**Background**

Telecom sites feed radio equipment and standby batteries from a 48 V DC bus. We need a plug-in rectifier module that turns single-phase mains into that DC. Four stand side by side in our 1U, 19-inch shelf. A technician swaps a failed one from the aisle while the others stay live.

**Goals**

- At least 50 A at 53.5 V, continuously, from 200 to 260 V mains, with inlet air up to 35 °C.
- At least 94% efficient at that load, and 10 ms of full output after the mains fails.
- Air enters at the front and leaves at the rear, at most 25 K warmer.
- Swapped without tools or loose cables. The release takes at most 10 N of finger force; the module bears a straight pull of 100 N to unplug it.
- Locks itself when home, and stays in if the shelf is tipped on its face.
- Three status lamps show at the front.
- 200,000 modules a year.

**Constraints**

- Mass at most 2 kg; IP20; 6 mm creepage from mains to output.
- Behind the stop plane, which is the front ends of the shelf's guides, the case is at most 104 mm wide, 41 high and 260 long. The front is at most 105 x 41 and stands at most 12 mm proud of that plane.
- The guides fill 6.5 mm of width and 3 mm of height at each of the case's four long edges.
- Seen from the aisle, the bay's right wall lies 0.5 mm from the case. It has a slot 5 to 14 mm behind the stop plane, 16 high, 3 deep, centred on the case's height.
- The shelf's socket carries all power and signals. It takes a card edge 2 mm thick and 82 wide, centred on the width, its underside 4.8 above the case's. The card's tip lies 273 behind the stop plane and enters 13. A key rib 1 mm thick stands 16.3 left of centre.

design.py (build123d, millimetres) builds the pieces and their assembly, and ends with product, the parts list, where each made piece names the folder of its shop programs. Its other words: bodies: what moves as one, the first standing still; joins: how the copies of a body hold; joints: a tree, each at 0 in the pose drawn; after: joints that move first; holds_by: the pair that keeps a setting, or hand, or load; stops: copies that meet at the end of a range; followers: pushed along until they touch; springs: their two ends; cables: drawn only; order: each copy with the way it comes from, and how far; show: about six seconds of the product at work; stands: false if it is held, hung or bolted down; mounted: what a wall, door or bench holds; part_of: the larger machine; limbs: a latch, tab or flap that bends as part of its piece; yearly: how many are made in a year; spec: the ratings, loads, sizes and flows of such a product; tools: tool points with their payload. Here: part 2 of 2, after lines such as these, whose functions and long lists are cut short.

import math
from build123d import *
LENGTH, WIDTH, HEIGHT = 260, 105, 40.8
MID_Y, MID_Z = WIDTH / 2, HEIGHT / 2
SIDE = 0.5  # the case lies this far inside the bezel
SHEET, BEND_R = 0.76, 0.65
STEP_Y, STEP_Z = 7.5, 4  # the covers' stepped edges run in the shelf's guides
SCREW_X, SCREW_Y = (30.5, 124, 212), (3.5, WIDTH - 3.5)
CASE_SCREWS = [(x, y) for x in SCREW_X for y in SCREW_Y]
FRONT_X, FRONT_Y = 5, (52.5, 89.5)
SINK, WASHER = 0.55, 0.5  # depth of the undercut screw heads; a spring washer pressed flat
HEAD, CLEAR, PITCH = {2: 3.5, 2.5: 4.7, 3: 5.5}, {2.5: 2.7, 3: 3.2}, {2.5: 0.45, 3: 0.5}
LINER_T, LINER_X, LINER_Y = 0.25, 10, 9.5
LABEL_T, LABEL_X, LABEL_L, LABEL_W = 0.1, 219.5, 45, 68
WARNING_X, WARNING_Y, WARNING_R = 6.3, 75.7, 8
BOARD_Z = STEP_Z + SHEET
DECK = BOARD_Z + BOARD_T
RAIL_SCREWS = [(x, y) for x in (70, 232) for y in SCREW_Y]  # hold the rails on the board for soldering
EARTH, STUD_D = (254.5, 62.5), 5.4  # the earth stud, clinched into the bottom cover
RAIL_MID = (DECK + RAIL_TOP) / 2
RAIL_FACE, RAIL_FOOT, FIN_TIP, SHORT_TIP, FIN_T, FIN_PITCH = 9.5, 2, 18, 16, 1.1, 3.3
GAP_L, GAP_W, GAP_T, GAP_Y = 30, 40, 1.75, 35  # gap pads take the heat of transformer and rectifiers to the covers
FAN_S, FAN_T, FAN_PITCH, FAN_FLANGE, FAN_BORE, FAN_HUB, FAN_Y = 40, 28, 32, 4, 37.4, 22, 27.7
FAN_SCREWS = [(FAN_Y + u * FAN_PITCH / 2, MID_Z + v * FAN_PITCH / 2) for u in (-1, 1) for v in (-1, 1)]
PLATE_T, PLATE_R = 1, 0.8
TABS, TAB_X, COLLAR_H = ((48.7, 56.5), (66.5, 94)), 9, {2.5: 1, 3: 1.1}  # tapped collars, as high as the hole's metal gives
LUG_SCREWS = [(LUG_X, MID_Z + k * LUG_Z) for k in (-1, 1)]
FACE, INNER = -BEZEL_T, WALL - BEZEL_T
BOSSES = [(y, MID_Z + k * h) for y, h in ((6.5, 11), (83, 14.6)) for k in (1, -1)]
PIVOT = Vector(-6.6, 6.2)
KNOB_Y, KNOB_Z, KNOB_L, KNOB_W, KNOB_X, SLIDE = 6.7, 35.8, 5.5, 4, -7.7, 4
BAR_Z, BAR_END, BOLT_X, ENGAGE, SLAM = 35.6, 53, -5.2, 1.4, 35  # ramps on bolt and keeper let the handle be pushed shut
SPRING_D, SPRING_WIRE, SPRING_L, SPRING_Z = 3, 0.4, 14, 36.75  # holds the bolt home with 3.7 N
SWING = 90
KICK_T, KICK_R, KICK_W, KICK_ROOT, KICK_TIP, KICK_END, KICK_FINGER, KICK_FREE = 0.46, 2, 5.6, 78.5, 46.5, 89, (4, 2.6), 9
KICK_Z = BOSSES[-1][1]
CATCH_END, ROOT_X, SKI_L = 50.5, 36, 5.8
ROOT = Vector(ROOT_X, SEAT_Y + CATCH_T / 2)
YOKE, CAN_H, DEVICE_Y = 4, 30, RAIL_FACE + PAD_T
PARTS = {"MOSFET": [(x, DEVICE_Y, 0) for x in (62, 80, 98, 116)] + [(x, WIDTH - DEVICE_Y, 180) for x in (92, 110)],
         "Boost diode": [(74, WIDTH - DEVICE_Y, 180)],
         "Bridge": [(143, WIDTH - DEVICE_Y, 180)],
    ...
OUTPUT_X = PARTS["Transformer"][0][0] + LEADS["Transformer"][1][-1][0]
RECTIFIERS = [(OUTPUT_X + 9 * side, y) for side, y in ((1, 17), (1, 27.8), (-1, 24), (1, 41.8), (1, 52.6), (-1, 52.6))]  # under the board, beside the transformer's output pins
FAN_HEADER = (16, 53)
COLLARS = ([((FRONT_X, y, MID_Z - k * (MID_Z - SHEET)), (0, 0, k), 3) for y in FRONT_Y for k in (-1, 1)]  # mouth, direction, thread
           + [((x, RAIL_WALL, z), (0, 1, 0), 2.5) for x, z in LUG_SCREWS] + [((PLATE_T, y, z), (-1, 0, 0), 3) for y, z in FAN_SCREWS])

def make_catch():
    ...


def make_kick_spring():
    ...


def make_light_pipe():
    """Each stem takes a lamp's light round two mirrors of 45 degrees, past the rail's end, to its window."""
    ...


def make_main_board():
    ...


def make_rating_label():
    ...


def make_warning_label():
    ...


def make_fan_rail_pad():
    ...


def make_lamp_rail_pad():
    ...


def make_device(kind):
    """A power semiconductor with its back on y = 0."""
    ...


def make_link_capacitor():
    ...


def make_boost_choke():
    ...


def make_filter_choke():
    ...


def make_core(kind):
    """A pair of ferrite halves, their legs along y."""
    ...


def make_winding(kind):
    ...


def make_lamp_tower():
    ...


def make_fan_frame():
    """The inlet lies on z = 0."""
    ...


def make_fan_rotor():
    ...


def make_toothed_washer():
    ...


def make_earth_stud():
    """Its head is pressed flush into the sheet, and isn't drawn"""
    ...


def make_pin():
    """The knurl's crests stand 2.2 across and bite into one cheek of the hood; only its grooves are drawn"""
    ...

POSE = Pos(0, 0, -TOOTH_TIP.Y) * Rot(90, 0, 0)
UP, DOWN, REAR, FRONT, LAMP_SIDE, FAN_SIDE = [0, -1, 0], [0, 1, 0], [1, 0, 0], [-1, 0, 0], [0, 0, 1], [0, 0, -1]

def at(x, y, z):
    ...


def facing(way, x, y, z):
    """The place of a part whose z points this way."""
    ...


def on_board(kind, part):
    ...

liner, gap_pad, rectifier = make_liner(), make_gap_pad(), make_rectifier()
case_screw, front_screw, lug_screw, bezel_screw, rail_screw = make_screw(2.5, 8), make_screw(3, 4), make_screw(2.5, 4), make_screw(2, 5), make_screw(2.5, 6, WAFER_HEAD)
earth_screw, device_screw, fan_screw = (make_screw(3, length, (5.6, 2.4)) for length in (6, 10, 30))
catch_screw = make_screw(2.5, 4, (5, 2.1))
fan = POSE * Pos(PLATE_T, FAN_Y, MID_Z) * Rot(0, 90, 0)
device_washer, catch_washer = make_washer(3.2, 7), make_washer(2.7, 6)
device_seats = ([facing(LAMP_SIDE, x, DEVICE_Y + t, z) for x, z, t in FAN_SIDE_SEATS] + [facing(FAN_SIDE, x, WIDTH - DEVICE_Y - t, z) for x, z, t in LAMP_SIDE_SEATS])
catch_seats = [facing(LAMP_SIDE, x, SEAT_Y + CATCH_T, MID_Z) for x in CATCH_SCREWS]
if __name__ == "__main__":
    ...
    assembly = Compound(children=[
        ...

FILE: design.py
        POSE * make_kick_spring(),  # Kick spring-1
        POSE * make_light_pipe(),  # Light pipe-1
        POSE * make_catch(),  # Catch spring-1
        POSE * Pos(PIVOT.X, PIVOT.Y, MID_Z) * make_pin(),  # Handle pin-1
        POSE * Pos(0, 0, BOARD_Z) * make_main_board(),  # Main board-1
        *[POSE * Pos(0, 0, z) * liner for z in (SHEET, HEIGHT - SHEET - LINER_T)],  # Liner

        POSE * Pos(0, DEVICE_Y) * Rot(90, 0, 0) * make_fan_rail_pad(),  # Fan rail pad-1
        POSE * Pos(0, WIDTH - RAIL_FACE) * Rot(90, 0, 0) * make_lamp_rail_pad(),  # Lamp rail pad-1
        POSE * Pos(OUTPUT_X, GAP_Y, SHEET + LINER_T) * gap_pad,  # Gap pad-1
        POSE * Pos(*PARTS["Transformer"][0][:2], HEIGHT - SHEET - LINER_T - GAP_T) * gap_pad,  # Gap pad-2
        POSE * Pos(*EARTH) * make_earth_stud(),  # Earth stud-1
        POSE * Pos(*EARTH, DECK) * make_toothed_washer(),  # Earth washer-1
        POSE * Pos(*EARTH, DECK + WASHER) * earth_screw,  # Earth screw-1
        POSE * Pos(LABEL_X, MID_Y, HEIGHT) * make_rating_label(),  # Rating label-1
        POSE * Pos(WARNING_X, WARNING_Y, HEIGHT) * make_warning_label(),  # Warning label-1
        fan * make_fan_frame(),  # Fan frame-1
        fan * make_fan_rotor(),  # Fan rotor-1
        *on_board("MOSFET", make_device("MOSFET")),  # MOSFET
        *on_board("Boost diode", make_device("Boost diode")),  # Boost diode
        *on_board("Bridge", make_device("Bridge")),  # Bridge
        *[POSE * Pos(x, y, BOARD_Z) * Rot(180, 0, 0) * rectifier for x, y in RECTIFIERS],  # Rectifier
        *on_board("Link capacitor", make_link_capacitor()),  # Link capacitor
        *on_board("Boost choke", make_boost_choke()),  # Boost choke
        *on_board("Filter choke", make_filter_choke()),  # Filter choke
        *on_board("Resonant choke", make_winding("Resonant choke")),  # Resonant choke
        *on_board("Resonant choke", make_core("Resonant choke")),  # Resonant core
        *on_board("Transformer", make_winding("Transformer")),  # Transformer
        *on_board("Transformer", make_core("Transformer")),  # Transformer core
        *on_board("Lamp tower", make_lamp_tower()),  # Lamp tower
        *[facing(way, x, y, z) * case_screw for way, z in ((DOWN, STEP_Z), (UP, HEIGHT - STEP_Z)) for x, y in CASE_SCREWS],  # Case screw
        *[facing(REAR, LENGTH, y, RAIL_MID) * case_screw for y in SCREW_Y],  # Case screw
        *[facing(way, FRONT_X, y, z) * front_screw for way, z in ((DOWN, 0), (UP, HEIGHT)) for y in FRONT_Y],  # Front screw
        *[facing(FAN_SIDE, x, SIDE, z) * lug_screw for x, z in LUG_SCREWS],  # Lug screw
        *[facing(DOWN, x, y, BOARD_Z) * rail_screw for x, y in RAIL_SCREWS],  # Rail screw
        *[facing(REAR, PLATE_T + FAN_T, y, z) * fan_screw for y, z in FAN_SCREWS],  # Fan screw
        *[facing(REAR, PLATE_T, y, z) * bezel_screw for y, z in BOSSES],  # Bezel screw
        *[seat * catch_washer for seat in catch_seats],  # Catch washer
        *[seat * Pos(0, 0, WASHER) * catch_screw for seat in catch_seats],  # Catch screw
        *[seat * device_washer for seat in device_seats],  # Device washer
        *[seat * Pos(0, 0, WASHER) * device_screw for seat in device_seats],  # Device screw
    ])


def copies(name, first, last):
    return [f"{name}-{k}" for k in range(first, last + 1)]


def made(name, material, finish, **more):
    return {name: {"folder": name.lower().replace(" ", "_"), "material": material, "finish": finish, **more}}


def bought(name, what, material, finish, grams, **more):
    return {name: {"bought": what, "material": material, "finish": finish, "grams": grams, **more}}


def flush_screw(name, what, d, pitch, length):
    return bought(name, f"undercut countersunk {what}, cross recess", "steel", "zinc steel", round(0.008 * d * d * length, 2),
                  threads=[{"male": True, "d": d, "pitch": pitch, "from": [0, 0, -SINK], "to": [0, 0, -length]}])


def put(names, way, travel=45):
    return {"put": [names] if isinstance(names, str) else names, "from": way, "travel": travel}


FAN = "axial fan 40 x 40 x 28, four wires, 12 V 15 W 30 CFM 900 Pa"
TRANSFORMER, RESONANT = "LLC transformer wound to order, class F, 30 : 4 + 4 turns, 110 uH, leakage 6 uH, 100 kHz, unsaturated at 13 A magnetising and 120 C, loses 22 W at 3 kW", "resonant choke PQ 26/25 wound to order in litz, 20 uH 12 A, still 20 uH at 25 A peak and 120 C, 5 W"
FAN_DEVICES, LAMP_DEVICES = copies("MOSFET", 1, 4), copies("MOSFET", 5, 6) + ["Boost diode-1", "Bridge-1"]
HEAVY = copies("Link capacitor", 1, 3) + ["Boost choke-1"] + copies("Filter choke", 1, 2)
STEEL = "galvanised steel DX51D"

product = {
    "name": "48 V 50 A telecom rectifier module",
    "yearly": 200000,
    "pieces": {
        **made("Top cover", STEEL, "zinc steel"),
        **made("Bottom cover", STEEL, "zinc steel"),
        **made("Front plate", STEEL, "zinc steel", threads=[{"male": False, "d": d, "pitch": PITCH[d], "from": mouth, "to": list(Vector(mouth) + Vector(way) * (PLATE_T + COLLAR_H[d]))}
                                                             for mouth, way, d in COLLARS]),
        **made("Fan rail", "aluminium 6063-T6", "aluminium"),
        **made("Lamp rail", "aluminium 6063-T6", "aluminium"),
        **made("Bezel", "PA6-GF30 V0", "black plastic"),
        **made("Handle", "PA6-GF30 V0", "black plastic"),
        **made("Slider", "acetal (POM)", "#d5d6c8 plastic"),
        **made("Light pipe", "PC", "clear"),
        **made("Catch spring", "stainless spring steel 301", "stainless steel", flexible=True),
        **made("Kick spring", "stainless spring steel 301", "stainless steel", flexible=True),
        **made("Slider spring", "stainless steel 304", "stainless steel"),
        **made("Main board", "FR4", "green plastic"),  # it carries the mains fuse F1, 25 A, first in the live line; its small converter comes without the unused pin, which has no pad, so that creepage stays 6.4
        **made("Liner", "PC V0", "#c9ccc8 plastic"),
        **made("Fan rail pad", "silicone", "#b9a0a0 rubber"),  # both pads are ceramic-filled silicone on glass cloth, 3 W/mK and 4 kV
        **made("Lamp rail pad", "silicone", "#b9a0a0 rubber"),
        **made("Gap pad", "rubber", "#8fa3b8 rubber"),  # soft, self-adhesive acrylic elastomer filled with ceramic, 3 W/mK, squeezed 13% on the transformer's core and 17% on the rectifiers
        **made("Rating label", "PET", "#d9dbdc plastic"),
        **made("Warning label", "PET", "#d9dbdc plastic"),
        **bought("Fan frame", FAN, "PBT-GF30", "black plastic", 30),
        **bought("Fan rotor", FAN, "PBT-GF30", "black plastic", 22),
        **bought("MOSFET", "MOSFET 650 V 36 mOhm TO-247, 6 W", "epoxy", "black plastic", 6),
        **bought("Boost diode", "SiC diode 650 V 30 A TO-247, 10 W", "epoxy", "black plastic", 6),
        **bought("Bridge", "bridge rectifier GBJ 800 V 35 A, 22 W", "epoxy", "black plastic", 7),
        **bought("Rectifier", "MOSFET 150 V 3.9 mOhm TOLL, 1.5 W", "epoxy", "black plastic", 0.8),
        **bought("Link capacitor", "snap-in electrolytic capacitor 330 uF 450 V, 30 x 30", "aluminium", "#4a2c24 plastic", 34),
        **bought("Boost choke", "toroid choke 350 uH 18 A, 44 x 28, 12 W", "copper", "copper", 150),
        **bought("Filter choke", "common-mode choke 2 x 1.5 mH 20 A, 26 x 15, 2 W", "copper", "copper", 32),
        **bought("Resonant choke", RESONANT, "copper", "#d9b62c plastic", 30),
        **bought("Resonant core", RESONANT, "ferrite", "#3a3b3d plastic", 16),
        **bought("Transformer", TRANSFORMER, "copper", "#d9b62c plastic", 110),
        **bought("Transformer core", TRANSFORMER, "ferrite", "#3a3b3d plastic", 55),
        **bought("Lamp tower", "three-level LED indicator 3 mm, green, yellow and red", "PA6", "black plastic", 1),
        **bought("Handle pin", "hinge pin for plastics 2 x 14, knurled at one end", "steel", "zinc steel", 0.34),
        **bought("Earth stud", "self-clinching standoff M3 for thin sheet, 5.4 x 4.76", "steel", "zinc steel", 0.6,
                 threads=[{"male": False, "d": 3, "pitch": 0.5, "from": [0, 0, BOARD_Z], "to": [0, 0, 0]}]),
        **bought("Earth washer", "toothed lock washer DIN 6798 A M3", "spring steel", "zinc steel", 0.06),
        **bought("Rail screw", "wafer head screw M2.5 x 6 with locking patch, head 4 x 0.6, cross recess", "steel", "zinc steel", 0.26,
                 threads=[{"male": True, "d": 2.5, "pitch": 0.45, "from": [0, 0, 0], "to": [0, 0, -6]}]),
        **flush_screw("Case screw", "screw M2.5 x 8 with locking patch", 2.5, 0.45, 8),
        **flush_screw("Front screw", "screw M3 x 4 with locking patch", 3, 0.5, 4),
        **flush_screw("Lug screw", "screw M2.5 x 4 with locking patch", 2.5, 0.45, 4),
        **flush_screw("Bezel screw", "thread-forming screw 2 x 5", 2, -0.8, 5),
        **bought("Fan screw", "pan head screw M3 x 30 with locking patch, cross recess", "steel", "zinc steel", 1.7,
                 threads=[{"male": True, "d": 3, "pitch": 0.5, "from": [0, 0, 0], "to": [0, 0, -30]}]),
        "Earth screw": {"bought": "ISO7045 M3x6"},
        "Catch screw": {"bought": "ISO7045 M2.5x4"}, "Catch washer": {"bought": "DIN137 M2.5"},
        "Device screw": {"bought": "ISO7045 M3x10"}, "Device washer": {"bought": "DIN137 M3"}},
    "bodies": {"case": ["Fan rail-1"], "handle": ["Handle-1"], "slider": ["Slider-1"], "rotor": ["Fan rotor-1"]},

    "joins": [["Handle pin-1", "Bezel-1", "press"], ["Earth stud-1", "Bottom cover-1", "press"], ["Liner-1", "Bottom cover-1", "glue"], ["Liner-2", "Top cover-1", "glue"],
              ["Gap pad-1", "Liner-1", "glue"], ["Gap pad-2", "Liner-2", "glue"], ["Rating label-1", "Top cover-1", "glue"], ["Warning label-1", "Top cover-1", "glue"],
              *[[part, "Main board-1", "solder"] for part in FAN_DEVICES + LAMP_DEVICES + copies("Rectifier", 1, 6) + HEAVY + ["Resonant choke-1", "Transformer-1", "Lamp tower-1"]],
              *[[part, "Main board-1", "glue"] for part in HEAVY + ["Resonant choke-1", "Transformer-1"]]],  # staked with beads of silicone, which aren't drawn
    "joints": [{"name": "lock", "type": "slide", "on": "case", "moves": "slider", "at": at(INNER, KNOB_Y, KNOB_Z), "axis": LAMP_SIDE, "range": [0, SLIDE]},
               {"name": "handle", "type": "hinge", "on": "case", "moves": "handle", "at": at(PIVOT.X, PIVOT.Y, MID_Z), "axis": UP, "range": [0, SWING],
                "after": {"lock": SLIDE}, "holds_by": ["Slider-1", "Handle-1"]},
               {"name": "fan", "type": "hinge", "on": "case", "moves": "rotor", "at": at(PLATE_T, FAN_Y, MID_Z), "axis": REAR}],

    "limbs": [{"name": "catch", "of": "Catch spring-1", "box": [[2 * FACE, -5, 0], [ROOT_X - 2, FAN_Y, HEIGHT]], "at": at(ROOT_X - 2, ROOT.Y, MID_Z), "axis": DOWN, "range": [0, 7.5]},
              {"name": "kick", "of": "Kick spring-1", "box": [[FACE, 0, 0], [1, KICK_ROOT, HEIGHT]], "at": at(-KICK_T / 2, KICK_ROOT, KICK_Z), "axis": DOWN, "range": [0, 5.3]}],
    "springs": [{"copy": "Slider spring-1", "from": ["slider", at(INNER / 2, BAR_END, SPRING_Z)], "to": ["case", at(INNER / 2, BAR_END + SPRING_L, SPRING_Z)]}],
    "followers": [{"joint": "catch", "between": ["catch", "Handle-1"], "toward": -1}, {"joint": "kick", "between": ["kick", "Handle-1"], "toward": 1}],
    "stops": [{"joint": "lock", "at": 0, "between": ["Slider-1", "Bezel-1"]}, {"joint": "lock", "at": SLIDE, "between": ["Slider-1", "Bezel-1"]},
              {"joint": "handle", "at": 0, "between": ["Handle-1", "Bezel-1"]}, {"joint": "handle", "at": SWING, "between": ["Handle-1", "Bezel-1"]}],
    "cables": [{"d": 2.4, "finish": "black rubber", "through": [["case", at(FAN_T - 2, FAN_Y + FAN_S / 2, MID_Z), LAMP_SIDE], ["case", at(21, 53, 25), FRONT],
                                                                ["case", at(*FAN_HEADER, DECK + 9), DOWN]]}],
    "order": [
        {"group": "fan rail", "steps": [{"put": ["Fan rail-1"]}, put("Fan rail pad-1", LAMP_SIDE), put(FAN_DEVICES, LAMP_SIDE), put("Catch spring-1", LAMP_SIDE),
                                        put(copies("Device washer", 1, 4) + copies("Catch washer", 1, 2), LAMP_SIDE),
                                        put(copies("Device screw", 1, 4) + copies("Catch screw", 1, 2), LAMP_SIDE)]},
        {"group": "lamp rail", "steps": [{"put": ["Lamp rail-1"]}, put("Lamp rail pad-1", FAN_SIDE), put(LAMP_DEVICES, FAN_SIDE),
                                         put(copies("Device washer", 5, 8), FAN_SIDE), put(copies("Device screw", 5, 8), FAN_SIDE)]},
        {"group": "front", "steps": [
            {"put": ["Bezel-1"]}, {"put": ["Handle-1"], "path": [[0, 0, 2.3], [-20, 0, 0]]}, put("Handle pin-1", DOWN),
            {"put": ["Slider-1"], "path": [[0, 0, SLIDE], [20, 0, 0]]}, put(["Slider spring-1", "Kick spring-1", "Light pipe-1"], REAR),
            put("Front plate-1", REAR), put(copies("Bezel screw", 1, 4), REAR), put(["Fan frame-1", "Fan rotor-1"], REAR), put(copies("Fan screw", 1, 4), REAR)]},
        {"group": "bottom", "steps": [{"put": ["Bottom cover-1"]}, put("Earth stud-1", DOWN), put("Liner-1", UP), put("Gap pad-1", UP)]},
        {"group": "top", "steps": [{"put": ["Top cover-1"]}, put("Liner-2", DOWN), put("Gap pad-2", DOWN)]},
        {"put": ["Main board-1"]}, put(copies("Rectifier", 1, 6), DOWN),
        put(HEAVY + ["Lamp tower-1"], UP), put(["Resonant choke-1", "Resonant core-1"], UP), put(["Transformer-1", "Transformer core-1"], UP),
        put("@fan rail", UP), put("@lamp rail", UP), put(copies("Rail screw", 1, 4), DOWN), put("@front", FRONT), put(copies("Lug screw", 1, 2), FAN_SIDE),
        put("@bottom", DOWN), put(copies("Case screw", 1, 6) + copies("Front screw", 1, 2), DOWN), put("Earth washer-1", UP), put("Earth screw-1", UP),
        put("@top", UP), put(copies("Case screw", 7, 12) + copies("Front screw", 3, 4), UP), put(copies("Case screw", 13, 14), REAR),
        put(["Rating label-1", "Warning label-1"], UP)],
    "show": [{"move": {"lock": SLIDE}, "seconds": 0.6}, {"move": {"handle": SWING}, "seconds": 1.3}, {"move": {"handle": 0}, "seconds": 1.3}, {"move": {"lock": 0}, "seconds": 0.6},
             {"light": True, "seconds": 0.4}, {"move": {"fan": 2160}, "seconds": 2, "steady": True}],
    "stands": False, "mounted": ["Bottom cover-1", "Top cover-1"], "part_of": "rectifier shelf",
    "spec": {"size": [281, 41, 105], "grams": 1700, "volts": 230, "watts": 3000, "ip": 20,
             "mates": [["Fan frame-1", "fan 40"], ["Front plate-1", "fan 40 seat"]],
             "loads": [{"on": "Handle pin-1", "newtons": 100, "way": FRONT}],  # the pull of the open handle that unplugs it
             "swap": {"pull": FRONT, "grip": "Handle-1", "release": "handle", "tools": False},  # the slider goes back first
             "air": {"in": FRONT, "watts": 155, "rise": 19}},
}
